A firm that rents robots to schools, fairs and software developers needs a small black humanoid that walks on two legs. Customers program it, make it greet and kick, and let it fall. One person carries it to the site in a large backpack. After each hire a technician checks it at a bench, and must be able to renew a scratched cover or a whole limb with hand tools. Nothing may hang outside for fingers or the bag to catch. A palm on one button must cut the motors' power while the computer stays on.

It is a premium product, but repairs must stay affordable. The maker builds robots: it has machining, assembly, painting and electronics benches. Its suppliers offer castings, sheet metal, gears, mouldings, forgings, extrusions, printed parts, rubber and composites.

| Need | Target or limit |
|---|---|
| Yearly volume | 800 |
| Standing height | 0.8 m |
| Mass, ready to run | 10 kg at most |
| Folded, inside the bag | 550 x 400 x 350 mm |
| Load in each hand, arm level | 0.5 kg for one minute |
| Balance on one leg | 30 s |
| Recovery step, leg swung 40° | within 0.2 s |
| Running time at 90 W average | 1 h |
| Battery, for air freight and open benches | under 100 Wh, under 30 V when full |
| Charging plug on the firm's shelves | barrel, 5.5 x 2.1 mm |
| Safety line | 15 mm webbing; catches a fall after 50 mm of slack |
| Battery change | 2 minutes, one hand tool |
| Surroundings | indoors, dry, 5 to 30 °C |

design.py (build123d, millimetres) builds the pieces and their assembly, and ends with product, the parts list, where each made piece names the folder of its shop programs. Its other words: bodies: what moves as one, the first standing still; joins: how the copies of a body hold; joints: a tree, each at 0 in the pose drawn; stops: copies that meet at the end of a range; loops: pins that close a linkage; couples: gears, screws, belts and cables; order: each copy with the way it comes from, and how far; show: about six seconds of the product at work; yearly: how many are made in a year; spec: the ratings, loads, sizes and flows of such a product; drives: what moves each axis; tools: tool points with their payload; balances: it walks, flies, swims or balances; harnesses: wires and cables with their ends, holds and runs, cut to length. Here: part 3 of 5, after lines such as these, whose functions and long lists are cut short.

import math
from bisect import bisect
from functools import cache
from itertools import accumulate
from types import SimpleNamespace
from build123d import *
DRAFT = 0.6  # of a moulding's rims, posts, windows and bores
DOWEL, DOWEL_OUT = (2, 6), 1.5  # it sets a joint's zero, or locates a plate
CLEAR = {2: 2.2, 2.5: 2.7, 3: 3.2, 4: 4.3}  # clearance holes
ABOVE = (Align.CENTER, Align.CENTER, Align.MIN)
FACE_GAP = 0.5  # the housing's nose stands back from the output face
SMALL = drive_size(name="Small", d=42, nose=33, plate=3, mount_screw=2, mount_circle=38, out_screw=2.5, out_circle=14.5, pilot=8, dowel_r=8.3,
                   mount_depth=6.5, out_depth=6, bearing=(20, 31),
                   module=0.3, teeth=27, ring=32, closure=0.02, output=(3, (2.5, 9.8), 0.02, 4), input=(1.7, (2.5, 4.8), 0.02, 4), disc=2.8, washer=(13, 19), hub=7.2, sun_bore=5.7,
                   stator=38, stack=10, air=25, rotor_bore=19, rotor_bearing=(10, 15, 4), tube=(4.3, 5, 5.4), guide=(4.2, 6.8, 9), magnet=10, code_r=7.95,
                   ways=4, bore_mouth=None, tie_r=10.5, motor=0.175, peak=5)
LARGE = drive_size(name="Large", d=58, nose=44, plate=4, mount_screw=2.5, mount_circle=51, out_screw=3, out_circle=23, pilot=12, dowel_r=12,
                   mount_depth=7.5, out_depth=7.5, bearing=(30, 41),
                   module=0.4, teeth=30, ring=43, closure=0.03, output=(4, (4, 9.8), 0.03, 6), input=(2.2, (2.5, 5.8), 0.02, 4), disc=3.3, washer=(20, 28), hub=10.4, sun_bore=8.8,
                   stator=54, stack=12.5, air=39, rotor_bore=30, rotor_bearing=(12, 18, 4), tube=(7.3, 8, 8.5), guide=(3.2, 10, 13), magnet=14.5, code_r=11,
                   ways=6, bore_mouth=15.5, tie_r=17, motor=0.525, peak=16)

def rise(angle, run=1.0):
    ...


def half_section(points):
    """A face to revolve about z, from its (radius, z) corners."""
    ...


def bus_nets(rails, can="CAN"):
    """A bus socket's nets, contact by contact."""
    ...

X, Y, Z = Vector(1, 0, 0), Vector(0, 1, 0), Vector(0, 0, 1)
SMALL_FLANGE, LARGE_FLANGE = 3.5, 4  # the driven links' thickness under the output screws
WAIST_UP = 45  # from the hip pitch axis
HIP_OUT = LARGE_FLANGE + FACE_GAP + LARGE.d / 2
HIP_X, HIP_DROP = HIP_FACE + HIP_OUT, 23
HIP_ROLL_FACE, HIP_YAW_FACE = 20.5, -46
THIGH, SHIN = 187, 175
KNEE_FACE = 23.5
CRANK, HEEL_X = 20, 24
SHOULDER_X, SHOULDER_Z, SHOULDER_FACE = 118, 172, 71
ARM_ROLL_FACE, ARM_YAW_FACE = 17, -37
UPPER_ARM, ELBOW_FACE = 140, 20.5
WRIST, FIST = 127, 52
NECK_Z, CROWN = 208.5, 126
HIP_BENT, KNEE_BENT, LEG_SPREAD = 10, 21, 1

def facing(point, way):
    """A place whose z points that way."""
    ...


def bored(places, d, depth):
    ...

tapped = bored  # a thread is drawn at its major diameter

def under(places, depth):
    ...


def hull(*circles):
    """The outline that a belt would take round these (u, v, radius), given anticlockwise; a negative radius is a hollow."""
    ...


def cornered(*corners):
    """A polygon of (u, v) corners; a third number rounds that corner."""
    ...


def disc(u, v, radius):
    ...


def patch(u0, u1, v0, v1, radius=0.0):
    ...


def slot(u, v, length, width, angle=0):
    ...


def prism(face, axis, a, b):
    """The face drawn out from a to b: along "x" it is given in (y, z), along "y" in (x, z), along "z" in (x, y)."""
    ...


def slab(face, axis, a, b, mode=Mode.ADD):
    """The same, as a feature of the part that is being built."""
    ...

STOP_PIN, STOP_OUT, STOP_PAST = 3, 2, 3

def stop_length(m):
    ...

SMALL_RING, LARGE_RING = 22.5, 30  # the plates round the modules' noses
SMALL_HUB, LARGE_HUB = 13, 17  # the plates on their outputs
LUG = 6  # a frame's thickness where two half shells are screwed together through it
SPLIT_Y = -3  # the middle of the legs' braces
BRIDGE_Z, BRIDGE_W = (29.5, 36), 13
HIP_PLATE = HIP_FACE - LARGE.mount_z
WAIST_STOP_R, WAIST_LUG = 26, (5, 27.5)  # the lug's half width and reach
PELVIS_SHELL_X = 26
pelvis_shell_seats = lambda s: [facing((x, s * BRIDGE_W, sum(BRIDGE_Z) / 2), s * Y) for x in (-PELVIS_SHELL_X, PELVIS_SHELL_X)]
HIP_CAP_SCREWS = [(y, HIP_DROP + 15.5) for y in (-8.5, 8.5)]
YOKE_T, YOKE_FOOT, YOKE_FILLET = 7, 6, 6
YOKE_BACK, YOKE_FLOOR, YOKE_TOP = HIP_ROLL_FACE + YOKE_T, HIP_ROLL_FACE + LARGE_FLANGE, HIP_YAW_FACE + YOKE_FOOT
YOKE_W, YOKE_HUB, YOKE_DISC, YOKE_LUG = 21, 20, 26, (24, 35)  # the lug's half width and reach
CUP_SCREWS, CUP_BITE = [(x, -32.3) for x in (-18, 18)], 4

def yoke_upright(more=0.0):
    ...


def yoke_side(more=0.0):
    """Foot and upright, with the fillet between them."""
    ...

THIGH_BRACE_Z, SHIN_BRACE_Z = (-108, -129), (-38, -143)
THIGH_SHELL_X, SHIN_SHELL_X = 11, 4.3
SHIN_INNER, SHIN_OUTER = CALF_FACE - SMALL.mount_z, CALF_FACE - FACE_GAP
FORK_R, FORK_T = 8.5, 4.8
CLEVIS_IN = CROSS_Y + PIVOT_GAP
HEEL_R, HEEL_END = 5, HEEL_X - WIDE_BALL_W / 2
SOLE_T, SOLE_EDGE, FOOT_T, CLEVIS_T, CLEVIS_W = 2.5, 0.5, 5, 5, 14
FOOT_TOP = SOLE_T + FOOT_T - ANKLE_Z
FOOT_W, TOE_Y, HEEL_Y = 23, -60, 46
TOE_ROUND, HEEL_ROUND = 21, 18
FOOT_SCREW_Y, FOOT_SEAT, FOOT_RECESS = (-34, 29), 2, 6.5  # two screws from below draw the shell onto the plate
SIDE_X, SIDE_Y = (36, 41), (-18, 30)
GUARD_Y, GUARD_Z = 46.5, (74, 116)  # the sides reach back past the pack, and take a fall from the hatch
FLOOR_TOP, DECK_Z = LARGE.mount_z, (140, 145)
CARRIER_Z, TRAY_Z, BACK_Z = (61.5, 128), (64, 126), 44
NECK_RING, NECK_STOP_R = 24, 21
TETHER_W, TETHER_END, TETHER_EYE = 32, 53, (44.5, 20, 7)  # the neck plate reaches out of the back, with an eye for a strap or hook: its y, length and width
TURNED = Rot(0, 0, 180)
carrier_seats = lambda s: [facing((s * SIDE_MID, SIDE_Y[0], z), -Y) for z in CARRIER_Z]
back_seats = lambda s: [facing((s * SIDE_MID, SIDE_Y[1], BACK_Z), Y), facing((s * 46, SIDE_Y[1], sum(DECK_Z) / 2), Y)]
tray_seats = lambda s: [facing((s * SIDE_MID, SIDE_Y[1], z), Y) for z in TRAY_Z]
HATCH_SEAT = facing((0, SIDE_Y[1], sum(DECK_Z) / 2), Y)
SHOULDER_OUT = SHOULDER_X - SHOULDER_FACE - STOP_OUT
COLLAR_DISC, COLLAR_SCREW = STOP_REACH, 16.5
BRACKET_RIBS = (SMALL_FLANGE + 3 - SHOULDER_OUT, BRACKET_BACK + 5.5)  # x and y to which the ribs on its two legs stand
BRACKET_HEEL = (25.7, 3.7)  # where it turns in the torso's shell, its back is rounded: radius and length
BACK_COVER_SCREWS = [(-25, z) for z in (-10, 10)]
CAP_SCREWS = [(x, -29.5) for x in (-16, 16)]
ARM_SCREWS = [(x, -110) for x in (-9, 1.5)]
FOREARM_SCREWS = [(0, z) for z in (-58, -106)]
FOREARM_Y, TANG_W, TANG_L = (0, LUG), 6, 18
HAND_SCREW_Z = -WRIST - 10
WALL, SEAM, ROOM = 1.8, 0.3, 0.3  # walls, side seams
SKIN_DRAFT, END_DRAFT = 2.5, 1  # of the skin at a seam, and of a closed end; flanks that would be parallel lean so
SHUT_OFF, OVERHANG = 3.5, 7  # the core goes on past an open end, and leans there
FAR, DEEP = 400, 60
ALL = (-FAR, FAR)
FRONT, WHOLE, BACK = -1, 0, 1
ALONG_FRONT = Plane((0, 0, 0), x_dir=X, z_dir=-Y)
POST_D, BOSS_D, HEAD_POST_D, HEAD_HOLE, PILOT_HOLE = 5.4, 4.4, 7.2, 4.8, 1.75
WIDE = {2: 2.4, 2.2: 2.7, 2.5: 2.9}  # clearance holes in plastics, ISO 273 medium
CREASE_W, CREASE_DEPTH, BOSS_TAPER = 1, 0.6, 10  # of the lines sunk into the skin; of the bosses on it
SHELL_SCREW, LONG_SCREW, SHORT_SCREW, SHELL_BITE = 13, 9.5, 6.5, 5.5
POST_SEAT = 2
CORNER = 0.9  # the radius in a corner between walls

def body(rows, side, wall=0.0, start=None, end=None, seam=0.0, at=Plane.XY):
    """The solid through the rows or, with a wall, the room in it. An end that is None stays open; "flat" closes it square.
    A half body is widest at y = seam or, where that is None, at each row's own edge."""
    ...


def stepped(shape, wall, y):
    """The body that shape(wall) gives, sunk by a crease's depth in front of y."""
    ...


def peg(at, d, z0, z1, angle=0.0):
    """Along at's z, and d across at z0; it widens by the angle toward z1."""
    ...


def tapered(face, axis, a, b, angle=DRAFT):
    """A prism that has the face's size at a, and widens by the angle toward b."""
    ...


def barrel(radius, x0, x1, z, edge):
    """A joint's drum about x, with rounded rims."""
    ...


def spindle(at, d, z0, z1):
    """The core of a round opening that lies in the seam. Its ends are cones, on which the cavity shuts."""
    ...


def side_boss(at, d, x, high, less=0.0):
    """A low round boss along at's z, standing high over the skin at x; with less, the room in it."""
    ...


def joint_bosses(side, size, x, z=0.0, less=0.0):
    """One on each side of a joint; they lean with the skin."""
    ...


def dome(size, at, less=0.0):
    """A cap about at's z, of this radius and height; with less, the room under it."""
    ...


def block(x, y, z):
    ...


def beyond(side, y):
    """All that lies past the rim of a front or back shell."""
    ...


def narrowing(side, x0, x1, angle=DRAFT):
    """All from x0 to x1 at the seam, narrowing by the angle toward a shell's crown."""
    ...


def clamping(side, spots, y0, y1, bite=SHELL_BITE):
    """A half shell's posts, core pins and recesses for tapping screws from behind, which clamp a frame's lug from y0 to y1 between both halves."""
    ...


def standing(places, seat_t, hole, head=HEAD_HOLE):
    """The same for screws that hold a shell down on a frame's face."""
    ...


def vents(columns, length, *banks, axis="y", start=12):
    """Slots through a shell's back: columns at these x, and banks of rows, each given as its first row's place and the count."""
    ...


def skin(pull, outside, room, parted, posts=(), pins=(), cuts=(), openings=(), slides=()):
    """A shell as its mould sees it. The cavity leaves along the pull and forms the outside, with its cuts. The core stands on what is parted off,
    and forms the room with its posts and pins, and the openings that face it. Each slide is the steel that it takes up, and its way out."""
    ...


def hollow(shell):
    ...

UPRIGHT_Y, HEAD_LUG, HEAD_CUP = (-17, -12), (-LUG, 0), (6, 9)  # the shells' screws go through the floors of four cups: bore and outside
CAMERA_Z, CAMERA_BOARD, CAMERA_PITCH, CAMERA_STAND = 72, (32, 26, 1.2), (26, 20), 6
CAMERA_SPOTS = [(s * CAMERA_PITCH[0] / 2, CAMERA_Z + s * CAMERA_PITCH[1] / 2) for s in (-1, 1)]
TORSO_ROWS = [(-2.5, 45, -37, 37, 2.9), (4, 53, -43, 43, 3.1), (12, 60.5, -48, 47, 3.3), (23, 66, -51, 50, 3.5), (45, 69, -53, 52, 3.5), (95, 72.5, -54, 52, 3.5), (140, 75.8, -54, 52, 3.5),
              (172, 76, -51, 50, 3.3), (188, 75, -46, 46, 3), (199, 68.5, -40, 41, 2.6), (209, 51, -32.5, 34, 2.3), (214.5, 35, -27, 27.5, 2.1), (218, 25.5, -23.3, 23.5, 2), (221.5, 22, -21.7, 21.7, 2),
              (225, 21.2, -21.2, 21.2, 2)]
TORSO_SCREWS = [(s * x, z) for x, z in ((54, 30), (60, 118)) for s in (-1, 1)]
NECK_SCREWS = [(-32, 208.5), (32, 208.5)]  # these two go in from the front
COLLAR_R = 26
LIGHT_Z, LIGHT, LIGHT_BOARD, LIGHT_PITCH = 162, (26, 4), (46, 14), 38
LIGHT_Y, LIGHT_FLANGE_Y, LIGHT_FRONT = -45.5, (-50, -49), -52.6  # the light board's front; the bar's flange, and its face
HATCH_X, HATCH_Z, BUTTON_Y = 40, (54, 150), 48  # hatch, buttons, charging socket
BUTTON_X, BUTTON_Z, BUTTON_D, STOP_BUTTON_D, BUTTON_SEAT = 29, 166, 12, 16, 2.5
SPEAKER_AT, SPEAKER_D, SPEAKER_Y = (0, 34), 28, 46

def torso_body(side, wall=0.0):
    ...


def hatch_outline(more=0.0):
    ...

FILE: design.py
def torso_skin(side):
    """The halves meet rim to rim and post to post."""
    posts, pins, cuts = (ours + [TURNED * each for each in neck] for ours, neck in zip(clamping(side, TORSO_SCREWS, 0, 0), clamping(-side, NECK_SCREWS, 0, 0)))
    posts += [tapered(patch(x - 1, x + 1, z, z + 20), "y", 0, side * DEEP) for x, z in NECK_SCREWS]  # webs up to the roof
    if side == FRONT:
        lights = [facing((s * LIGHT_PITCH / 2, LIGHT_Y, LIGHT_Z), -Y) for s in (-1, 1)]
        posts += [peg(at, POST_D, 0, DEEP, DRAFT) for at in lights]
        pins += [peg(at, PILOT_HOLE, -1, 5.6) for at in lights]
        cuts.append(prism(slot(0, LIGHT_Z, LIGHT[0] + 2 * ROOM, LIGHT[1] + 2 * ROOM), "y", -DEEP, LIGHT_Y))
    else:
        speaker, buttons = facing((SPEAKER_AT[0], 0, SPEAKER_AT[1]), Y), [(facing((s * BUTTON_X, 0, BUTTON_Z), Y), BUTTON_D if s else STOP_BUTTON_D) for s in (-1, 0, 1)]
        seats = standing(back_seats(1) + back_seats(-1), POST_SEAT, WIDE[2.5], 5)
        posts += [*seats[0], peg(speaker, SPEAKER_D + 3.5, SPEAKER_Y - 3, DEEP, SKIN_DRAFT) - peg(speaker, SPEAKER_D - 2.5, SPEAKER_Y - 4, DEEP + 1, -SKIN_DRAFT), *(peg(at, d + 8, BUTTON_Y - BUTTON_SEAT, DEEP, SKIN_DRAFT) for at, d in buttons)]
        pins += [*seats[1], peg(speaker, SPEAKER_D + 2 * ROOM, SPEAKER_Y, SPEAKER_Y - 4, END_DRAFT), *(peg(at, d + ROOM, BUTTON_Y - BUTTON_SEAT - 1, BUTTON_Y) for at, d in buttons)]
        cuts += [*seats[2], *(peg(at, d + 4, BUTTON_Y, DEEP, SKIN_DRAFT) for at, d in buttons), tapered(hatch_outline(SEAM), "y", 44, DEEP),
                 *(tapered(slot(0, SPEAKER_AT[1] + dz, length, 1.8), "y", SPEAKER_Y, DEEP, END_DRAFT) for dz, length in ((-8, 14), (-4, 20), (0, 22), (4, 20), (8, 14))),
                 tapered(patch(-TETHER_W / 2 - ROOM, TETHER_W / 2 + ROOM, NECK_Z - SMALL.mount_z - ROOM, NECK_Z - FACE_GAP + ROOM), "y", NECK_RING, DEEP),
                 *vents((-52, 52), 16, (62, 5), (152, 5), start=25)]
    arms = spindle(facing((0, 0, SHOULDER_Z), X), 2 * COLLAR_R + 1, -SHOULDER_FACE - OVERHANG, SHOULDER_FACE + OVERHANG)
    waist = spindle(Location(), 2 * WAIST_LUG[1] + 2, TORSO_ROWS[0][0] - ROOM, 2)
    return skin(side * Y, torso_body(side), [torso_body(side, WALL), arms, waist], beyond(side, 0), posts, pins, cuts)


def make_torso_shell(side):
    return hollow(torso_skin(side))


def make_light_bar():
    with BuildPart() as bar:
        add(tapered(slot(0, LIGHT_Z, *LIGHT), "y", LIGHT_FRONT, LIGHT_FLANGE_Y[0], END_DRAFT))
        add(tapered(slot(0, LIGHT_Z, LIGHT[0] + 4, LIGHT[1] + 3), "y", *LIGHT_FLANGE_Y, END_DRAFT))
    return bar.part


# Pelvis: a drum round the two hip modules, lofted along x, and on it a shield that tapers downward
ALONG_X = Plane((0, 0, 0), x_dir=Z, z_dir=-X)
PELVIS_HALF = [(15, (-38.2, 39.4), -35, 35, (3, 3, 2.3)), (HIP_PLATE - ROOM, (-38.2, 39), -32.8, 32.8, (3.4, 3.4, 2.3))]
PELVIS_ROWS = [(-r[0], *r[1:]) for r in PELVIS_HALF[::-1]] + PELVIS_HALF
SHIELD_ROWS = [(-39.7, 23, -46.5, 46.5, 4), (2, 32, -46.5, 46.5, 4), (41.5, 40.5, -46.5, 46.5, 4)]
SHIELD_FOOT, SHIELD_TOP = (38, 0.85, 0), (30, 0.68, 0)
WAIST_COLLAR = 48


def pelvis_skin(side):
    posts, pins, cuts = standing(pelvis_shell_seats(side), POST_SEAT, WIDE[2.5], 5)
    posts += [tapered(patch(x - 1, x + 1, sum(BRIDGE_Z) / 2, DEEP), "y", side * BRIDGE_W, side * DEEP) for x in (-PELVIS_SHELL_X, PELVIS_SHELL_X)]  # webs up to the roof
    shapes = lambda wall: [body(PELVIS_ROWS, side, wall, at=ALONG_X), body(SHIELD_ROWS, side, wall, SHIELD_FOOT, SHIELD_TOP)]
    top, hub = WAIST_UP - STOP_OUT, LARGE_HUB + 2 + ROOM
    collar = Solid.revolve(half_section([(0, 25), (WAIST_COLLAR / 2, 25), (WAIST_COLLAR / 2, top - 1), (hub, top), (0, top + 4)]).face(), 360, Axis.Z)
    openings = []
    if side == BACK:
        cuts += vents((-9, 9), 13, (-22, 4), (7, 4))
        w, reach = (size + ROOM for size in WAIST_LUG)
        openings.append(prism(cornered((-w - 4, hub - 4), (w + 4, hub - 4), (w + ROOM, reach), (-w - ROOM, reach)), "z", BRIDGE_Z[0], DEEP))
    return skin(side * Y, [*shapes(0), collar], [*shapes(WALL), spindle(Location(), 2 * hub, BRIDGE_Z[0], top + 5)], beyond(side, side * SEAM / 2), posts, pins, cuts, openings)


def make_pelvis_shell(side):
    return hollow(pelvis_skin(side))


# Hip: the cap is lofted forward along the roll axis
HIP_CAP_R, HIP_CAP_BACK, HIP_CAP_FRONT = 31.1, HIP_ROLL_FACE - LARGE.mount_z - ROOM, 39
HIP_CAP_ROWS = [(s, r, -r, r, (2.2, 2.6, 5)) for s in (-HIP_CAP_BACK - 1, 5, HIP_CAP_FRONT) for r in [HIP_CAP_R + rise(END_DRAFT, HIP_CAP_FRONT - s)]]
HIP_CAP_END = (13.5, 0.45, 0)
HIP_COLLAR = (29.5, 7.5, 2)  # radius, thickness, and the height of its foot
HIP_WINDOW = 26  # inside the collar, the cap's wall is open up to here
HIP_RELIEF = (-30, -7, 6)  # the stop pin passes under the collar's foot, which is cut back from this y on and between these heights
THIGH_TOP = (33.2, -33.5, 33, (3.6, 5))
CUP_R, CUP_CENTRE, CUP_BEVEL, CUP_TIP = 50, 16.6, 4, -26  # the hollow in which the cap turns; the tips end low enough to pass the pelvis
CUP_SECTION = (33.5, *THIGH_TOP[1:3], (4.6, 2.6))
CUP_ROWS = [(HIP_YAW_FACE + ROOM, *CUP_SECTION), (-32, *CUP_SECTION), (-17, CUP_SECTION[0] - 1.5, *CUP_SECTION[1:])]
CUSHION_Y, HIP_PLUG = -32, (-6, 20)  # a step sets off the cap's cushion, and a crease a disc on its side: y and diameter
BACK_DOME = (29.5, 13)


def collar_side(less=0.0):
    """The hip collar's outline: round in front, and straight toward the back, where the mould parts."""
    radius, foot = HIP_COLLAR[0] - less, HIP_COLLAR[2] + less
    belt = hull((0, HIP_DROP, radius), (DEEP, HIP_DROP, radius + rise(END_DRAFT, DEEP)))
    return belt & cornered((-DEEP, foot + rise(END_DRAFT, DEEP)), (HIP_CAP_BACK + 2, foot), (HIP_CAP_BACK + 2, FAR), (-DEEP, FAR))


def hip_collar():
    with BuildPart() as collar:
        slab(collar_side(), "x", -DEEP, 0)
        add(narrowing(FRONT, ROOM - HIP_OUT, HIP_COLLAR[1] - HIP_OUT + ROOM), mode=Mode.INTERSECT)
        fillet([e for e in collar.faces().sort_by(Axis.X)[-1].edges() if e.center().Z > HIP_COLLAR[2] + 2 and e.center().Y < HIP_CAP_BACK], 2.5)
    return collar.part


def hip_cap_skin():
    """The left one. Slides form the collar's inside, the screws' holes with the disc on the cap's side, and the vents."""
    cap = lambda wall: body(HIP_CAP_ROWS, WHOLE, wall, None, HIP_CAP_END, at=ALONG_FRONT)
    seats, (y, d), parted = [facing((LARGE_FLANGE - HIP_OUT, *spot), X) for spot in HIP_CAP_SCREWS], HIP_PLUG, beyond(FRONT, HIP_CAP_BACK)
    floor = HIP_COLLAR[1] - HIP_OUT - WALL
    window = tapered(collar_side(WALL + 1) & patch(-FAR, FAR, -FAR, HIP_WINDOW), "x", floor + 3, floor - 1, END_DRAFT)
    inside = tapered(collar_side(WALL + 0.2), "x", floor, -1.5 * DEEP, END_DRAFT) + window - [peg(at, 6.4, 0, 5) for at in seats] - parted
    crease = prism(disc(y, 0, d / 2) - disc(y, 0, d / 2 - CREASE_W), "x", 0, DEEP) - cap(CREASE_DEPTH)
    relief = tapered(patch(HIP_RELIEF[0], DEEP, *HIP_RELIEF[1:]), "x", STOP_OUT + ROOM - FACE_GAP - HIP_OUT, -1.5 * DEEP, END_DRAFT) - parted
    cuts = [inside, relief, crease, *(hole for at in seats for hole in (peg(at, WIDE[2], -1, POST_SEAT), peg(at, 4.2, POST_SEAT, 8, END_DRAFT))), *vents((0,), 20, (-17, 6), axis="z", start=-24)]
    reach, screw_z = d / 2 + 1, HIP_CAP_SCREWS[0][1]
    inner = [inside, relief, block((-2 * DEEP, 1 - HIP_OUT), (-33, HIP_CAP_BACK), (-1, 56))]
    outer = [*(peg(at, 6, 0, 5) for at in seats), block((floor + 0.5, 2 * DEEP), (-13, HIP_CAP_BACK), (screw_z - 4, screw_z + 4)),
             block((20, 2 * DEEP), (y - reach, y + reach), (-reach, reach)), block((45, 2 * DEEP), (y - reach, y + reach), (0, screw_z))]
    return skin(-Y, [*stepped(cap, 0, CUSHION_Y), hip_collar()], stepped(cap, WALL, CUSHION_Y), parted, cuts=cuts,
                slides=[(inner, -X), (outer, X), ([block((-12, 12), (-20, 11), (-2 * DEEP, -24))], -Z)])


@cache
def make_hip_cap(s=1):
    return hollow(hip_cap_skin()) if s > 0 else mirror(make_hip_cap(), Plane.YZ)

def hip_cup_skin(side):
    """It is parted at the yoke's upright, which its screws clamp."""
    seam, rear = HIP_ROLL_FACE + SEAM * (side == BACK), facing((0, HIP_ROLL_FACE + SEAM, 0), Y)

    def scoop(more):
        """The hollow with the bevel at its front, and all above the tips."""
        r, start = CUP_R + more, seam - THIGH_TOP[1] - CUP_BEVEL - 0.4 * more
        wider = r + rise(END_DRAFT, start)
        turned = Solid.revolve(half_section([(0, -2), (r, -2), (wider, start), (wider + 2 * CUP_BEVEL, start + 2 * CUP_BEVEL), (0, start + 2 * CUP_BEVEL)]).face(), 360, Axis.Z)
        tips = cornered((seam - 2 * side, CUP_TIP - more), (seam + side * DEEP, CUP_TIP - more - rise(END_DRAFT, DEEP)), (seam + side * DEEP, DEEP), (seam - 2 * side, DEEP))
        return [facing((0, seam, CUP_CENTRE), side * Y) * turned, prism(tips, "x", -FAR, FAR)]

    shapes = lambda wall: [body(CUP_ROWS, side, wall, seam=seam) - scoop(wall)]
    spine = lambda less: tapered(yoke_upright(2.2 - less) & patch(-FAR, FAR, less - 42, -5 - less), "y", HIP_ROLL_FACE + 11 - less, HIP_ROLL_FACE - less / 2, END_DRAFT)
    posts, pins, cuts = clamping(side, CUP_SCREWS, HIP_ROLL_FACE, YOKE_BACK, CUP_BITE)
    if side == BACK:
        cuts += vents((0,), 16, (14, 3), start=HIP_ROLL_FACE + 3)
        return skin(Y, [*shapes(0), dome(BACK_DOME, rear), spine(0)], [*shapes(WALL), dome(BACK_DOME, rear, WALL), spine(WALL)], beyond(side, seam), posts, pins, cuts)
    fillet_ = prism(yoke_side(ROOM) & patch(-FAR, FAR, YOKE_TOP - 2, YOKE_TOP + YOKE_FILLET), "x", -YOKE_LUG[0] - ROOM, YOKE_LUG[0] + ROOM)
    cable = tapered(patch(-3.5, 3.5, YOKE_TOP, CUP_TIP), "y", 3, HIP_ROLL_FACE + 1, SHUT_OFF)
    return skin(-Y, shapes(0), shapes(WALL), beyond(side, seam), posts, pins, cuts, [fillet_, cable])


def make_hip_cup(side):
    return hollow(hip_cup_skin(side))


# Thigh
THIGH_ROWS = [(-THIGH - 28, 36, -28, 28, 4.7), (14 - THIGH, 35.7, -29, 27, 4.4), (32 - THIGH, 33.8, -30, 26, 3.7), (-139, 31.3, -31, 27.5, 3.5),
              (-122, 28.9, -32, 29.5, 3.3), (-100, 30.3, -33, 31.5, 3.2), (-72, THIGH_TOP[0], -34, 33, 3.5), (HIP_YAW_FACE - ROOM, *THIGH_TOP)]
THIGH_END = (28, 0.84, 0)
KNEE_DRUM, KNEE_CHEEK, KNEE_GAP = 32, 28.3, 25.3
KNEE_BOSS = (26, 1)
THIGH_WEDGE, CALF_WEDGE = 19, 21.5  # the backs are cut at these angles, so that the knee folds
LEG_LUG = (SPLIT_Y - LUG / 2, SPLIT_Y + LUG / 2)
LEG_SEAM = {FRONT: -SEAM, BACK: 0}
THIGH_SCREWS = [(s * THIGH_SHELL_X, z) for z in THIGH_BRACE_Z for s in (-1, 1)]
SHIN_SCREWS = [(s * SHIN_SHELL_X, z) for z in SHIN_BRACE_Z for s in (-1, 1)]


def wedge(z, up, angle, more=0.0):
    """All that lies behind a line from the joint at height z, which leans back from the limb by the angle."""
    return Pos(0, z) * Rot(0, 0, -up * angle) * patch(-more, FAR, *sorted((0, up * FAR)))


def thigh_skin(side):
    def thigh(wall):
        whole = body(THIGH_ROWS, side, wall, THIGH_END)
        if side == FRONT:
            return whole
        folded = whole - prism(wedge(-THIGH, 1, THIGH_WEDGE, wall) - disc(0, -THIGH, KNEE_CHEEK + 0.3 - wall), "x", -FAR, FAR)
        flat = max(folded.faces().filter_by(GeomType.PLANE), key=lambda f: f.normal_at().Y)
        return folded.fillet(CORNER + WALL - wall, flat.edges().filter_by(GeomType.LINE, reverse=True))

    shapes = lambda wall: [thigh(wall), *joint_bosses(side, KNEE_BOSS, THIGH_ROWS[0][1], -THIGH, wall)]
    mouth = disc(0, -THIGH, KNEE_DRUM + 0.8) + patch(-DEEP, 0, -THIGH, 16 - THIGH)
    fork = prism(mouth, "x", -FAR, FAR) & narrowing(side, -KNEE_GAP - ROOM, KNEE_GAP + ROOM)
    posts, pins, cuts = clamping(side, THIGH_SCREWS, *LEG_LUG)
    cuts += vents((-11, 11), 16, (-100, 3), (-74, 4)) if side == BACK else []
    return skin(side * Y, shapes(0), shapes(WALL), beyond(side, LEG_SEAM[side]), posts, pins, cuts, [fork])


def make_thigh_shell(side):
    return hollow(thigh_skin(side))


# Calf: below the ankle's cranks the front shell reaches further back, and forms both prongs
PRONG_Y, HEEL_CUT, TONGUE = 7, 46 - SHIN, (12, 27 - SHIN)  # the back is open there for the pushrods, but for a tongue: half width and end
CALF_ROWS = {FRONT: [(-SHIN - 13, 29.2, -14, PRONG_Y, 3.8), (16 - SHIN, 30.4, -20, PRONG_Y, 3.7), (-143, 32, -25, PRONG_Y, 3.6), (HEEL_CUT, 33.6, -28.8, PRONG_Y, 3.5), (-112, 34.2, -31.3, 0, 3),
                     (-95, 34.3, -32, 0, 3), (-60, 34, -32, 0, 3.1), (-34, 32.3, -31.5, 0, 3.9), (-8, 25.5, -28, 0, 4.6)],
             BACK: [(TONGUE[1] - 1, 31.3, 0, 24.2, 6), (-140, 32.3, 0, 25.2, 6), (HEEL_CUT, 33.4, 0, 25.8, 6), (-112, 34.2, 0, 26.5, 6), (-95, 34.3, 0, 27, 6), (-60, 34, 0, 27, 6), (-34, 32.3, 0, 25, 5), (-8, 25.5, 0, 20, 4)]}
CALF_END = {FRONT: (15, 0.9, 0), BACK: None}
GUARD_ROWS = [(z, half, y, -13, n) for z, half, y, n in ((-153, 19, -24.5, 2.6), (-140, 22.5, -31, 2.9), (-122, 25.5, -37, 3.3), (-95, 26.5, -39, 3.4), (-60, 26, -38.5, 3.4), (-28, 22.5, -36, 3.7), (-3, 20.5, -31, 4))]  # the raised shin
ANKLE_ARCH = 20.5
KNEE_LINES, KNEE_LINE_X = (12.5, 20.5), 19  # two creases across the drum; the lower one turns down, round the guard's top


def calf_skin(side):
    axis, (x0, x1) = facing((0, 0, 0), X), (FACE_GAP - KNEE_GAP, KNEE_FACE - FACE_GAP)
    calf = lambda wall: body(CALF_ROWS[side], side, wall, CALF_END[side], "flat", None)
    drum, bore_ = barrel(KNEE_DRUM, x0, x1, 0, 2.2), spindle(axis, 2 * (LARGE_RING + ROOM), x0 - 5, x1 + 5)
    cheeks = prism(slot(0, 0, FAR, 2 * (KNEE_CHEEK + 1), -KNEE_BENT), "x", -FAR, FAR)  # the thigh's cheeks turn here
    posts, pins, cuts = clamping(side, SHIN_SCREWS, *LEG_LUG)
    if side == BACK:
        fold = lambda more: prism(wedge(0, -1, CALF_WEDGE, more), "x", -FAR, FAR)
        heel = tapered(patch(-DEEP, DEEP, -FAR, HEEL_CUT) - patch(-TONGUE[0], TONGUE[0], TONGUE[1], 0, 4), "y", -1, DEEP)
        cuts += [heel, *vents((-11, 11), 16, (-122, 5), (-84, 7)), *vents((-1,), 28, (-10, 5))]
        return skin(Y, [calf(0) - fold(0) - (cheeks - narrowing(side, x0 - 0.2, x1 + 0.2)), drum], [calf(WALL) - fold(WALL), bore_], beyond(side, LEG_SEAM[side]), posts, pins, cuts)
    guard = lambda wall: body(GUARD_ROWS, side, wall, "flat", "flat", None)
    prongs, (low, high), w = SHIN_INNER + FORK_T + ROOM, KNEE_LINES, KNEE_LINE_X
    arch = tapered(patch(-prongs, prongs, -FAR, ANKLE_ARCH - SHIN, 9), "y", PRONG_Y + 1, -DEEP)
    lines = (patch(-w, w, -20, low, 8) - patch(CREASE_W - w, w - CREASE_W, -FAR, low - CREASE_W, 8 - CREASE_W) & patch(-FAR, FAR, 0, FAR), slot(0, high, 2 * w - 4, CREASE_W))
    cuts += [arch, *(prism(line, "y", -FAR, 0) - peg(axis, 2 * (KNEE_DRUM - CREASE_DEPTH), -FAR, FAR) for line in lines)]
    step = HEEL_CUT - SEAM
    parted = prism(cornered((-SEAM, FAR), (-SEAM, step), (PRONG_Y, step - 1), (PRONG_Y, -FAR), (FAR, -FAR), (FAR, FAR)), "x", -FAR, FAR)
    return skin(-Y, [calf(0), guard(0), drum], [calf(WALL), guard(WALL), bore_], parted, posts, pins, cuts, [cheeks - narrowing(side, x0 - 0.05, x1 + 0.05, -DRAFT)])


def make_calf_shell(side):
    return hollow(calf_skin(side))


# Foot: a rounded shell over the plate, lofted from heel to toe
FOOT_RIM = FOOT_TOP - FOOT_T
FOOT_ROWS = [(-y, FOOT_W, FOOT_RIM, FOOT_RIM + high, n) for y, high, n in ((HEEL_Y, 12.5, 3.2), (20, 12.8, 3.4), (-18, 14, 3.2), (-36, 13, 3), (TOE_Y, 10.5, 2.8))]
FOOT_ENDS = [(r, 1 - r / FOOT_W, 0.35) for r in (HEEL_ROUND, TOE_ROUND)]


def foot_skin():
    shape = lambda wall: body(FOOT_ROWS, BACK, wall, *FOOT_ENDS, FOOT_RIM, ALONG_FRONT)
    posts = [Pos(0, y, FOOT_TOP) for y in FOOT_SCREW_Y]
    window = tapered(patch(-CLEVIS_W - ROOM, CLEVIS_W + ROOM, -CLEVIS_IN - FORK_T - ROOM, CRANK + HEEL_R - 1 + ROOM, 0.8), "z", FOOT_TOP, 0)
    return skin(Z, shape(0), shape(WALL), block(ALL, ALL, (-FAR, FOOT_RIM)), [peg(at, POST_D, 0, DEEP, DRAFT) for at in posts], [peg(at, PILOT_HOLE, -1, SHORT_SCREW - FOOT_SEAT + 0.7) for at in posts], [window])


def make_foot_shell():
    return hollow(foot_skin())


# Shoulder: the cap rises to a peak, and the collar's horn fills the gap between it and the torso. Both are drawn for the left arm.
ARM_TOP = (26.5, -26, 26, (2.9, 4.5))
CAP_BACK, CAP_PEAK = ARM_ROLL_FACE - FACE_GAP, 32.5
SHOULDER_CAP_ROWS = [(z, x, y, CAP_BACK, n) for z, x, y, n in ((ARM_YAW_FACE + ROOM, 26.9, ARM_TOP[1], 3.8), (-22, (-28.4, 28.8), -30, 3.4), (-10, (-30.5, 30.2), -33.2, 3.3), (0, (-32, 30.8), -34, 3.2),
                                                               (CAP_PEAK, (-28.5, 23.5), -34, 3))]
SHOULDER_CAP_END = (30, 0, 0.5)
SHOULDER_BOSS = (18, 30.3, 1)  # diameter, the skin's x there, and height
SHOULDER_DOME = (28.5, 13)
CRUSH_RIB, CRUSH_Y, CRUSH_Z = 1, 12, (-5, 0, 5)  # in a fall the cap's ribs meet the roll module, and crush
SADDLE_R, SADDLE_LEAN = CAP_PEAK + 1, 6  # the collar's face follows the cap above the axis, and leans away below it
COLLAR_FOOT = SHOULDER_FACE - SHOULDER_X
STRAP = (SMALL_HUB + 2.3, BRACKET_RIBS[1] + 3.8)  # the back cover's half height and back, over the bracket


def shoulder_cap_skin():
    """A slide forms the boss on its side."""
    cap, axis = lambda wall: body(SHOULDER_CAP_ROWS, FRONT, wall, None, SHOULDER_CAP_END, None), facing((0, 0, 0), X)
    places, reach = [facing((x, ARM_ROLL_FACE - SMALL.mount_z, z), -Y) for x, z in CAP_SCREWS], SHOULDER_BOSS[0] / 2 + 2
    ribs = [tapered(patch(*sorted((s * (SMALL.d / 2 + 0.9), s * DEEP)), z - CRUSH_RIB / 2, z + CRUSH_RIB / 2), "y", CRUSH_Y, -DEEP) for s in (-1, 1) for z in CRUSH_Z]
    return skin(-Y, [cap(0), side_boss(axis, *SHOULDER_BOSS)], cap(WALL), beyond(FRONT, CAP_BACK), [*ribs, *(peg(at, BOSS_D, 0, DEEP, DRAFT) for at in places)], [peg(at, PILOT_HOLE, -1, 8) for at in places],
                slides=[([block((SMALL_RING, 2 * DEEP), (-reach, CAP_BACK), (-reach, reach))], X)])


@cache
def make_shoulder_cap(s=1):
    return hollow(shoulder_cap_skin()) if s > 0 else mirror(make_shoulder_cap(), Plane.YZ)


def shoulder_collar_skin():
    """It turns with the bracket in the torso's side, and hides the cable there."""
    def shape(less):
        r = SADDLE_R + less
        saddle = hull((0, 0, r), (0, -FAR, r + math.sin(math.radians(SADDLE_LEAN)) * FAR))
        collar = peg(facing((0, 0, 0), X), 2 * (COLLAR_R - less), COLLAR_FOOT - less / 4, 0, -SKIN_DRAFT if less else -END_DRAFT) - prism(saddle, "y", -FAR, FAR)
        return collar.fillet(CORNER + WALL - less, [e for f in collar.faces().filter_by(GeomType.CONE) for e in f.edges() if e.bounding_box().min.X > COLLAR_FOOT + 1])

    posts, pins, cuts = standing([facing((SMALL_FLANGE - SHOULDER_OUT, 0, s * COLLAR_SCREW), X) for s in (-1, 1)], POST_SEAT, WIDE[2], 4.2)
    notch = tapered(patch(ARM_ROLL_FACE - ROOM, DEEP, -STRAP[0] - 1, STRAP[0] + 1), "x", COLLAR_FOOT - 1, 0)
    return skin(X, shape(0), shape(WALL), block((-FAR, COLLAR_FOOT), ALL, ALL), posts, pins, [*cuts, notch])


@cache
def make_shoulder_collar(s=1):
    return hollow(shoulder_collar_skin()) if s > 0 else mirror(make_shoulder_collar(), Plane.XY)


def shoulder_cover_skin():
    """Behind the roll joint and the bracket."""
    rear, (high, back), end = facing((0, ARM_ROLL_FACE, 0), Y), STRAP, BRACKET_HEEL[1] - SHOULDER_OUT
    strap = lambda less: tapered(patch(end + 0.6 - 2 * less, -8, less - high, high - less), "y", back - less, ARM_ROLL_FACE - 1 - less / 2, SKIN_DRAFT)
    posts, pins, cuts = standing([facing((x, BRACKET_RIBS[1], z), Y) for x, z in BACK_COVER_SCREWS], POST_SEAT, WIDE[2], 4.2)
    cuts += vents((2,), 14, (-22, 2), (17, 2), start=ARM_ROLL_FACE + 1)
    return skin(Y, [strap(0), dome(SHOULDER_DOME, rear)], [strap(WALL), dome(SHOULDER_DOME, rear, WALL)], beyond(BACK, ARM_ROLL_FACE), posts, pins, cuts)


def make_shoulder_cover():
    return hollow(shoulder_cover_skin())


# Upper arm and forearm
ARM_ROWS = [(-UPPER_ARM, 21.9, -15, 21, 5), (-114, 22.9, -16.8, 23, 5), (-100, 23.6, -19, 24, 4), (-84, 26.2, -25, 25.8, 3), (-68, *ARM_TOP[:3], (2.9, 3.3)), (ARM_YAW_FACE - ROOM, *ARM_TOP)]
ELBOW_DRUM, ELBOW_GAP, ELBOW_FOLD = 24.6, 23, 131
FOREARM_ROWS = [(-WRIST, 16.5, -16, 18, 2.3), (-96, 19, -18, 20, 2.5), (-64, 21.5, -20.5, 22, 2.7), (-46, 24, -22, 23.5, 3.1), (-29, 29, -24.5, 25, 4), (-10, 29.7, -25.5, 25.5, 4.7), (25.5, 29.7, -25.5, 25.5, 4.7)]
FOREARM_END = (25.5, 0.86, 0)
FOREARM_SEAM = {FRONT: 0, BACK: SEAM}
ELBOW_BOSS = (22, 1.3)
CROOK = ((17.3, 0), (17.3, 26), (20, 40), (27, 57), (27, FAR))  # the upper arm's front and a little more, from the elbow's axis
CHEEK_R, FOREARM_MOUTH = 29, {FRONT: -29, BACK: -13}  # the forearm is open between its cheeks, down to these heights


def arm_skin(side):
    x = ELBOW_GAP - 0.6
    arm = lambda wall: body(ARM_ROWS, side, wall, "flat")
    bore_ = spindle(facing((0, 0, -UPPER_ARM), X), 2 * (SMALL_RING + ROOM), -x - 3, x + 3)
    posts, pins, cuts = clamping(side, ARM_SCREWS, -LUG / 2, LUG / 2)
    cuts += vents((-2,), 16, (-101, 3), (-60, 4)) if side == BACK else []
    return skin(side * Y, [arm(0), barrel(ELBOW_DRUM, -x, x, -UPPER_ARM, 2.2)], [arm(WALL), bore_], beyond(side, side * SEAM / 2), posts, pins, cuts)


def make_arm_shell(side):
    return hollow(arm_skin(side))


def tang_room():
    return patch(-TANG_W - ROOM, TANG_W + ROOM, -ROOM, LUG + ROOM)


def forearm_skin(side):
    """Its front is scooped out for the folded upper arm."""
    folded = lambda more: Rot(0, 0, ELBOW_FOLD) * cornered(*((-off - more, up) for off, up in CROOK), (DEEP, FAR), (DEEP, 0))
    scoop = lambda more: [prism(folded(more) - disc(0, 0, CHEEK_R - more), "x", -FAR, FAR)] * (side == FRONT)
    shapes = lambda wall: [body(FOREARM_ROWS, side, wall, None, FOREARM_END).cut(*scoop(wall)), *joint_bosses(side, ELBOW_BOSS, FOREARM_ROWS[-1][1], less=wall)]
    posts, pins, cuts = clamping(side, FOREARM_SCREWS, *FOREARM_Y)
    cuts.append(tapered(patch(-ELBOW_GAP, ELBOW_GAP, FOREARM_MOUTH[side], DEEP, 2), "y", -side, side * DEEP))
    return skin(side * Y, shapes(0), shapes(WALL), beyond(side, FOREARM_SEAM[side]), posts, pins, cuts)


def make_forearm_shell(side):
    return hollow(forearm_skin(side))


# Fist: its origin is at the wrist; the left one's palm faces -x
PALM_ROWS = [(6 - FIST, 9, -19, 20, 3.5), (-28, 11, -20.5, 21, 3), (-12, 14.5, -18, 19.5, 2.5), (-SEAM, 16.3, -15.8, 17.8, 2.3)]
PALM_LEAN = 8
FINGERS = [(-15, 0), (-4.8, 1), (5.4, 0), (15.2, -2.5)]  # y, and how far each stands below the others
FINGER_W = 9.6
THUMB = [(-5, -11, -13), (-15, -19, -26), (-18.5, -15, -38)]


def capsule(a, b, r):
    a, b = Vector(a), Vector(b)
    with BuildPart() as bone:
        revolve(Plane.XZ * (slot(0, (b - a).length / 2, (b - a).length + 2 * r, 2 * r, 90) & patch(0, FAR, -FAR, FAR)), Axis.Z)
    return facing(a, b - a) * bone.part


@cache
def make_fist(s=1):
    if s < 0:
        return mirror(make_fist(), Plane.YZ)
    with BuildPart() as fist:
        add(Rot(0, -PALM_LEAN, 0) * body([*PALM_ROWS[:-1], (3, *PALM_ROWS[-1][1:])], WHOLE, 0, (8, 0.3, 0.8)))
        add(block(ALL, ALL, (-SEAM, FAR)), mode=Mode.SUBTRACT)
        for y, drop in FINGERS:
            finger = prism(hull((9, 8 - FIST - drop, 7), (6, -34, 6), (-9, -30 - drop, 5), (-12, 8 - FIST - drop, 6)), "y", y - FINGER_W / 2, y + FINGER_W / 2)
            add(finger.fillet(3, [e for f in finger.faces().filter_by(Axis.Y) for e in f.edges()]))
        add(capsule(*THUMB[:2], 7))
        add(capsule(*THUMB[1:], 5.6))
        slab(tang_room(), "z", -TANG_L - 0.5, 0, Mode.SUBTRACT)
        screw = facing((0, FOREARM_Y[1], HAND_SCREW_Z + WRIST), Y)
        add(peg(screw, CLEAR[3], -LUG - 1.5, FAR), mode=Mode.SUBTRACT)
        add(peg(screw, 6.2, 4, FAR), mode=Mode.SUBTRACT)
    return fist.part


# ---------------------------------------------------------------- battery, boards and computer
CELL_D, CELL_L, PACK_WRAP, PACK_EDGE = 21.6, 71, 0.3, 1  # 21700 at its largest; insulation and shrink sleeve, and the radius of its edges
PACK_Y, PACK_Z, PACK_HEAD, PACK_HEAD_Y, PACK_PLAY = 0.5, 57, 10, 24, 0.6
PACK_X, PACK_BACK, PACK_TOP = 1.5 * CELL_D + PACK_WRAP, PACK_Y + 2 * (CELL_D + PACK_WRAP), PACK_Z + CELL_L + PACK_HEAD
PULL_LOOP = (22, 8, 0.8)  # webbing round the pack's head: the loop's width, the band's width and thickness
XT60, XT60_PITCH, XT60_Z = (15.5, 8.2), 7.2, 133
TRAY_WALL = 2.2
HOOK, HOOK_X, HOOK_Y = 3.5, 14, (47.8, 49.8)  # the hatch's hooks
HATCH_TILT = 20  # at which it is hooked in
PCB_T = 1.6
# Each board: its size, its holes' pitches, and its place on the torso (z out of its parts' side)
POWER_BOARD = SimpleNamespace(size=(70, 68), pitch=(63, 36), at=Plane.XZ.location * Pos(0, 104.5, 3))
MOTION_BOARD = SimpleNamespace(size=(60, 34), pitch=(53, 27), at=Plane.XZ.location * Pos(0, 76, 24))
COMPUTER = SimpleNamespace(size=(65, 30), pitch=(58, 23), at=Plane.XZ.location * Pos(0, 117, 24))
LIGHT_PCB = SimpleNamespace(size=LIGHT_BOARD, pitch=(LIGHT_PITCH, 0), at=Plane.XZ.location * Pos(0, LIGHT_Z, -LIGHT_Y - PCB_T))
# Their sockets: the mouth's x and y, and the way it looks
POWER_SOCKETS = {"J2": (10.7, -33.5, 270), "J3": (-7.6, -33.5, 270), "J4": (21, 33.5, 90), "J5": (-21, 33.5, 90), "J6": (27, -33.5, 270), "J7": (34.5, 6, 0), "J8": (-25.9, -32.2, 270), "J9": (-34.2, 0, 180),
                 "J10": (34.5, -7.5, 0)}
# The motor rail's branches: each socket's contacts, its bus, its slow fuse and its current without end
BRANCHES = {ref: SimpleNamespace(nets=bus_nets((f"VM{ref[1]}",) * pairs, f"CAN{can}"), fuse=fuse, amps=amps) for ref, pairs, can, fuse, amps in
            (("J2", 2, 1, 10, 9), ("J3", 2, 2, 10, 9), ("J4", 1, 3, 4, 2.5), ("J5", 1, 3, 4, 2.5), ("J6", 1, 3, 5, 2.5), ("J7", 1, 3, 2, 0.5))}
LINK_NETS = ("+5V", "+5V", "GND", "GND", *(f"CAN{k}_{line}" for k in (1, 2, 3) for line in "HL"), "HOLD")
BUTTON_NETS = ("ON", "GND", "RUN", "READY")
MOTION_SOCKETS = {"J1": (-13, -16.2, 270), "J2": (-29.2, 0, 180), "J3": (29.2, 0, 0)}
LIGHT_SOCKET = (0, -6.2, 270)
CAMERA_AT = Plane.XZ.location * Pos(0, CAMERA_Z, CAMERA_STAND - UPRIGHT_Y[0])
BOARD_HOLE = 2.5
SINK, SINK_H, FAN, FAN_T, FAN_PITCH = 30, 8, 30, 10, 24
GH_SOCKET = (4.3, 4.2)  # depth and height
COMPUTER_SOCKETS = {"camera": (-20.5, 1, 4), "fan": (20.5, 1, 2), "host": (-20.5, -1, 6), "speaker": (20.5, -1, 2)}  # x, edge, pins
CARRIER_T = 2
BUTTON_L, BUTTON_NUT = 16, 2
MUSHROOM = (30, 11, 18)  # the stop button's head: its diameter, and where it starts and ends over the seat
BUTTONS = {name: facing((s * BUTTON_X, BUTTON_Y, BUTTON_Z), Y) for name, s in (("Power button", -1), ("Stop button", 0), ("Charging socket", 1))}


def board_spots(board):
    return sorted({(sx * board.pitch[0] / 2, sy * board.pitch[1] / 2) for sx in (-1, 1) for sy in (-1, 1)})


def board_places(board, z=0.0):
    return [board.at * Pos(x, y, z) for x, y in board_spots(board)]


def make_board(board, more_holes=()):
    with BuildPart() as pcb:
        with BuildSketch():
            RectangleRounded(*board.size, 2)
            with Locations(*board_spots(board)):
                Circle(BOARD_HOLE / 2, mode=Mode.SUBTRACT)
            for x, y, d in more_holes:
                with Locations((x, y)):
                    Circle(d / 2, mode=Mode.SUBTRACT)
        extrude(amount=PCB_T)
    return pcb.part


XT60_PINS = [(s * XT60_PITCH / 2, XT60_Z - POWER_BOARD.at.position.Z, 4.5) for s in (-1, 1)]


def make_pack():
    """Six cells in two rows in a sleeve, under a head with the protection board, the fuse and the socket. A finger pulls it out by the loop behind the head."""
    (wide, band, t), head = PULL_LOOP, PACK_Y + PACK_HEAD_Y
    with BuildPart() as pack:
        slab(patch(-PACK_X, PACK_X, PACK_Y, PACK_BACK, CELL_D / 2 + PACK_WRAP), "z", PACK_Z, PACK_Z + CELL_L)
        slab(patch(-PACK_X, PACK_X, PACK_Y, PACK_BACK, CELL_D / 2 + PACK_WRAP) & patch(-FAR, FAR, PACK_Y, head), "z", PACK_Z + CELL_L, PACK_TOP)
        fillet(pack.edges().group_by(Axis.Z)[0] + pack.edges().group_by(Axis.Z)[-1], PACK_EDGE)
        slab(patch(-wide / 2, wide / 2, PACK_Y + 9, PACK_BACK + 2, wide / 2 - 1) - patch(t - wide / 2, wide / 2 - t, PACK_Y + 9 + t, PACK_BACK + 2 - t, wide / 2 - 1 - t), "z", XT60_Z - band / 2, XT60_Z + band / 2)
        slab(patch(-XT60[0] / 2, XT60[0] / 2, XT60_Z - XT60[1] / 2, XT60_Z + XT60[1] / 2), "y", PACK_Y, PACK_Y + 8, Mode.SUBTRACT)
    return pack.part


def make_battery_plug():
    """XT60, upright on the power board's back: the pack slides onto it."""
    y = POWER_BOARD.at.position.Y
    with BuildPart() as plug:
        slab(patch(-XT60[0] / 2 + 0.02, XT60[0] / 2 - 0.02, XT60_Z - XT60[1] / 2 + 0.02, XT60_Z + XT60[1] / 2 - 0.02, 1), "y", y, PACK_Y + 8)
        for x, _, d in XT60_PINS:
            slab(disc(x, XT60_Z, d / 2 - 0.1), "y", y - PCB_T - 1.5, y)
    return plug.part


def tray_skin():
    """Its closed front wall stands between the cells and the power board. The mould parts behind its ears, and slides form the windows in its sides."""
    inner, front, seam = PACK_X + PACK_PLAY, PACK_Y - 0.2, SIDE_Y[1] + POST_SEAT
    outline, seats = patch(-inner - TRAY_WALL, inner + TRAY_WALL, PACK_Z - TRAY_WALL, DECK_Z[0] - 0.1, 2), tray_seats(1) + tray_seats(-1)
    box, rear = (tapered(outline, "y", seam, y, -DRAFT) for y in (front - TRAY_WALL, PACK_BACK + 1))
    ears = [prism(patch(*sorted((x / 2, x + math.copysign(3.5, x))), z - 4, z + 4), "y", SIDE_Y[1], seam) for x, _, z in (at.position for at in seats)]
    posts = [peg(at, POST_D, 0, at.position.Y - front - TRAY_WALL) for at in board_places(POWER_BOARD)]  # in the corners beside the cells
    bay = tapered(patch(-inner, inner, PACK_Z, PACK_TOP + ROOM, CORNER + 0.2), "y", front, DEEP)
    room = [bay.fillet(CORNER, bay.faces().sort_by(Axis.Y)[0].edges()),
            tapered(patch(2 - inner, inner - 2, PACK_TOP, DECK_Z[0] + 1), "y", SIDE_Y[1] - 4, PACK_BACK + 2, SKIN_DRAFT)]  # the roof ends short of the hatch's post
    windows = [prism(patch(10, 27, 72, 118, 4), "x", *sorted((s * inner / 2, s * DEEP))) for s in (-1, 1)]
    plug = prism(patch(-XT60[0] / 2 - 1, XT60[0] / 2 + 1, XT60_Z - XT60[1] / 2 - 1, XT60_Z + XT60[1] / 2 + ROOM), "y", -DEEP, front + 1)
    holes = [*(peg(at, PILOT_HOLE, 1, -SHORT_SCREW) for at in board_places(POWER_BOARD)), *(peg(at, WIDE[2.5], -1, POST_SEAT + 1) for at in seats)]
    return skin(-Y, [box, rear, *ears, *posts], room, beyond(FRONT, seam) - rear, posts, cuts=[plug, *holes, *windows], slides=[([window], s * X) for window, s in zip(windows, (-1, 1))])


def make_tray():
    return hollow(tray_skin())


def hatch_skin():
    """It stands clear of the cells, and lies with two pads on the torso's sides. Two webs bear on the pack's head and keep it on its plug.
    Two hooks reach behind the shell at its foot, and one screw holds its head."""
    posts, pins, cuts = standing([HATCH_SEAT], POST_SEAT, WIDE[2.5], 5)
    posts += [tapered(patch(x - 0.8, x + 0.8, XT60_Z - 2.5, XT60_Z + 2.5), "y", PACK_Y + PACK_HEAD_Y + 0.4, DEEP) for x in (-CELL_D, CELL_D)]
    posts += [tapered(patch(*sorted((s * SIDE_X[0], s * (HATCH_X - 1.3))), GUARD_Z[0] + 6, GUARD_Z[1] - 6), "y", GUARD_Y, DEEP) for s in (-1, 1)]
    (front, back), foot = HOOK_Y, HATCH_Z[0]
    hooks = [prism(cornered((front, foot - HOOK), (back - 0.8, foot - HOOK), (back, foot - HOOK + 1), (back, foot + 1), (front, foot + 1)), "x", x - 4, x + 4) for x in (-HOOK_X, HOOK_X)]
    posts += [prism(cornered((front, foot - HOOK), (DEEP, foot - HOOK - 1), (DEEP, foot + 16), (front, foot + 3)), "x", x - 4, x + 4) for x in (-HOOK_X, HOOK_X)]
    panel = torso_body(BACK) & tapered(hatch_outline(0.3), "y", 19, DEEP, -DRAFT)
    return skin(Y, [panel, *hooks], torso_body(BACK, WALL), beyond(BACK, 20), posts, pins, cuts)


def make_hatch():
    return hollow(hatch_skin())


def make_electronics_carrier():
    front = SIDE_Y[0] - CARRIER_T
    with BuildPart() as carrier:
        slab(patch(-SIDE_X[1] - 1, SIDE_X[1] + 1, CARRIER_Z[0] - 4, CARRIER_Z[1] + 6, 4), "y", front, SIDE_Y[0])
        for z in (MOTION_BOARD.at.position.Z, COMPUTER.at.position.Z):
            slab(patch(-21, 21, z - 10, z + 10, 4), "y", front, SIDE_Y[0], Mode.SUBTRACT)
        for at in board_places(MOTION_BOARD) + board_places(COMPUTER):
            add(peg(at, POST_D, 0, at.position.Y - front, END_DRAFT))
            add(peg(at, PILOT_HOLE + 0.05, 0, at.position.Y - SIDE_Y[0], -DRAFT), mode=Mode.SUBTRACT)
        bored(under(carrier_seats(1) + carrier_seats(-1), -CARRIER_T), WIDE[2.5], CARRIER_T)
    return carrier.part


def gh_width(pins):
    return 1.25 * pins + 3.25


def make_computer():
    """The module with its sockets and its finned sink."""
    edge = COMPUTER.size[1] / 2
    with BuildPart() as computer:
        add(make_board(COMPUTER))
        slab(patch(-8, 8, -8, 8), "z", PCB_T, PCB_T + 1.5)
        slab(patch(-SINK / 2, SINK / 2, -SINK / 2, SINK / 2), "z", PCB_T + 1.5, PCB_T + SINK_H)
        with BuildSketch(Plane.XY.offset(PCB_T + 3)):
            with GridLocations(2.8, 0, 7, 1):
                Rectangle(1.8, SINK)
        extrude(amount=SINK_H, mode=Mode.SUBTRACT)
        tapped([Pos(s * FAN_PITCH / 2, s * FAN_PITCH / 2, PCB_T + SINK_H) for s in (-1, 1)], 2.5, 5)
        for x, side, pins in COMPUTER_SOCKETS.values():
            slab(patch(x - gh_width(pins) / 2, x + gh_width(pins) / 2, *sorted((side * edge, side * (edge - GH_SOCKET[0])))), "z", PCB_T, PCB_T + GH_SOCKET[1])
    return computer.part


def make_fan():
    with BuildPart() as fan:
        with BuildSketch():
            RectangleRounded(FAN, FAN, 2.5)
            Circle(FAN / 2 - 1.2, mode=Mode.SUBTRACT)
            with GridLocations(FAN_PITCH, FAN_PITCH, 2, 2):
                Circle(1.6, mode=Mode.SUBTRACT)
        extrude(amount=FAN_T)
        Cylinder(8, FAN_T - 0.5, align=ABOVE)
        with PolarLocations(11, 3, 90):
            Box(7, 2.4, 1.8, align=ABOVE)
        with Locations((0, 0, 5.8)), PolarLocations(10.2, 7):
            Box(5.4, 0.8, 7.6, rotation=(50, 0, 0))
    return fan.part


def make_camera():
    """Wide-angle lens, two microphones and a socket behind."""
    w, h, t = CAMERA_BOARD
    with BuildPart() as camera:
        slab(patch(-w / 2, w / 2, -h / 2, h / 2, 2), "z", 0, t)
        slab(patch(-7, 7, -7, 7, 1), "z", t, t + 6)
        slab(disc(0, 0, 6), "z", t, t + 16)
        for s in (-1, 1):
            slab(disc(s * 12.5, -s * 4, 2), "z", t, t + 1.5)
        slab(patch(-gh_width(4) / 2, gh_width(4) / 2, -GH_SOCKET[0] / 2, GH_SOCKET[0] / 2), "z", -GH_SOCKET[1], 0)
        bored([Pos(x, z - CAMERA_Z, t) for x, z in CAMERA_SPOTS], BOARD_HOLE, t)
    return camera.part


def make_speaker():
    with BuildPart() as speaker:
        r = SPEAKER_D / 2
        revolve(half_section([(0, -1), (r - 6, -1.4), (r - 2, 0), (r, 0), (r, -1.2), (r - 3, -3.2), (6.75, -3.2), (6.75, -5), (0, -5)]), Axis.Z)
    return speaker.part


def make_button():
    with BuildPart() as button:
        r = BUTTON_D / 2
        revolve(half_section([(0, 2.6), (r - 1.5, 2.6), (r - 1.5, 1.5), (r + 1, 1.5), (r + 1, 0), (r, 0), (r, -BUTTON_L), (0, -BUTTON_L)]), Axis.Z)
    return button.part


def make_stop_button():
    """A mushroom that stands out of the back, for the palm; it latches, and is turned to release."""
    r, (head, low, high) = STOP_BUTTON_D / 2, MUSHROOM
    with BuildPart() as button:
        revolve(Plane.XZ * cornered((0, high), (head / 2, high, 5), (head / 2, low), (r - 2, low), (r - 2, low - 4), (r + 1, low - 4), (r + 1, 0), (r, 0), (r, -BUTTON_L), (0, -BUTTON_L)), Axis.Z)
    return button.part


def make_charging_socket():
    """For a barrel plug 5.5 x 2.1."""
    with BuildPart() as socket:
        r = BUTTON_D / 2
        revolve(half_section([(0, -0.5), (1, -0.5), (1, -9), (2.85, -9), (2.85, 1.5), (r + 1, 1.5), (r + 1, 0), (r, 0), (r, -BUTTON_L), (0, -BUTTON_L)]), Axis.Z)
    return socket.part


def make_button_nut(d):
    with BuildPart() as nut:
        with BuildSketch():
            RegularPolygon(d / 2 + 1, 6, major_radius=False)
            Circle(d / 2, mode=Mode.SUBTRACT)
        extrude(amount=BUTTON_NUT)
    return nut.part


# ---------------------------------------------------------------- the robot put together
AT, BODIES, JOINS, JOINTS, STOPS, COUPLES, LOOPS, DRIVES, ORDER, MODULES = {}, {"pelvis": []}, [], [], [], [], [], [], [], {}
SIDES = {1: "left", -1: "right"}


def way_in(frame, way):
    return Vector(*((frame * Pos(way)).position - frame.position))


def numbers(vector):
    return [round(v, 4) + 0.0 for v in vector]

def fit(piece, link, *places):
    """Gives copies of a piece their places on a link; returns their names."""
    first = len(AT.setdefault(piece, []))
    AT[piece] += places
    names = [f"{piece}-{first + k + 1}" for k in range(len(places))]
    BODIES.setdefault(link, []).extend(names)
    return names


def put(steps, copies, frame=None, way=Z, travel=60):
    steps.append({"put": copies, "from": numbers(way_in(frame, way)), "travel": travel} if frame else {"put": copies})
    return copies


def put_by(steps, copies, frame, *moves):
    steps.append({"put": copies, "path": [numbers(way_in(frame, move)) for move in moves]})
    return copies


def drive_in(steps, piece, link, frame, places, travel=20):
    """Screws that all go in the same way."""
    return put(steps, fit(piece, link, *[frame * at for at in places]), frame * places[0], Z, travel)


def group(name):
    """Steps that are done aside; close() lists them, and gives the name by which they are put in."""
    return {"group": name, "steps": []}


def close(aside):
    ORDER.append(aside)
    return ["@" + aside["group"]]


def join(how, *pairs):
    JOINS.extend([a, b, how] for ones, others in pairs for a, b in zip(ones * len(others) if len(ones) == 1 else ones, others * len(ones) if len(others) == 1 else others))


def hinge(name, on, moves, frame, axis, limits=None):
    JOINTS.append({"name": name, "type": "hinge", "on": on, "moves": moves, "at": numbers(frame.position), "axis": numbers(way_in(frame, axis)), **({"range": list(limits)} if limits else {})})


def press_pins(steps, piece, length, out, holder, link, frame, places):
    """Pins that stand so far out of a piece's face."""
    pins = put(steps, fit(piece, link, *[frame * at * Pos(0, 0, out - length) for at in places]), frame * places[0], Z, 15)
    join("press", (pins, holder))
    return pins


def press_dowels(steps, holder, link, frame, places):
    return press_pins(steps, "Dowel", DOWEL[1], DOWEL_OUT, holder, link, frame, places)


def press_stops(steps, m, holder, link, frame, places):
    return press_pins(steps, f"{m.name} stop pin", stop_length(m), STOP_OUT, holder, link, frame, places)


def end_stops(joint, lug, low=None, high=None, past=(STOP_PAST, STOP_PAST)):
    """The pins that a lug meets so far past the low and the high end of a joint's range."""
    limits = next(each["range"] for each in JOINTS if each["name"] == joint)
    STOPS.extend({"joint": joint, "at": end + more, "between": [*lug, pin]} for end, more, pin in zip(limits, (-past[0], past[1]), (low, high)) if pin)
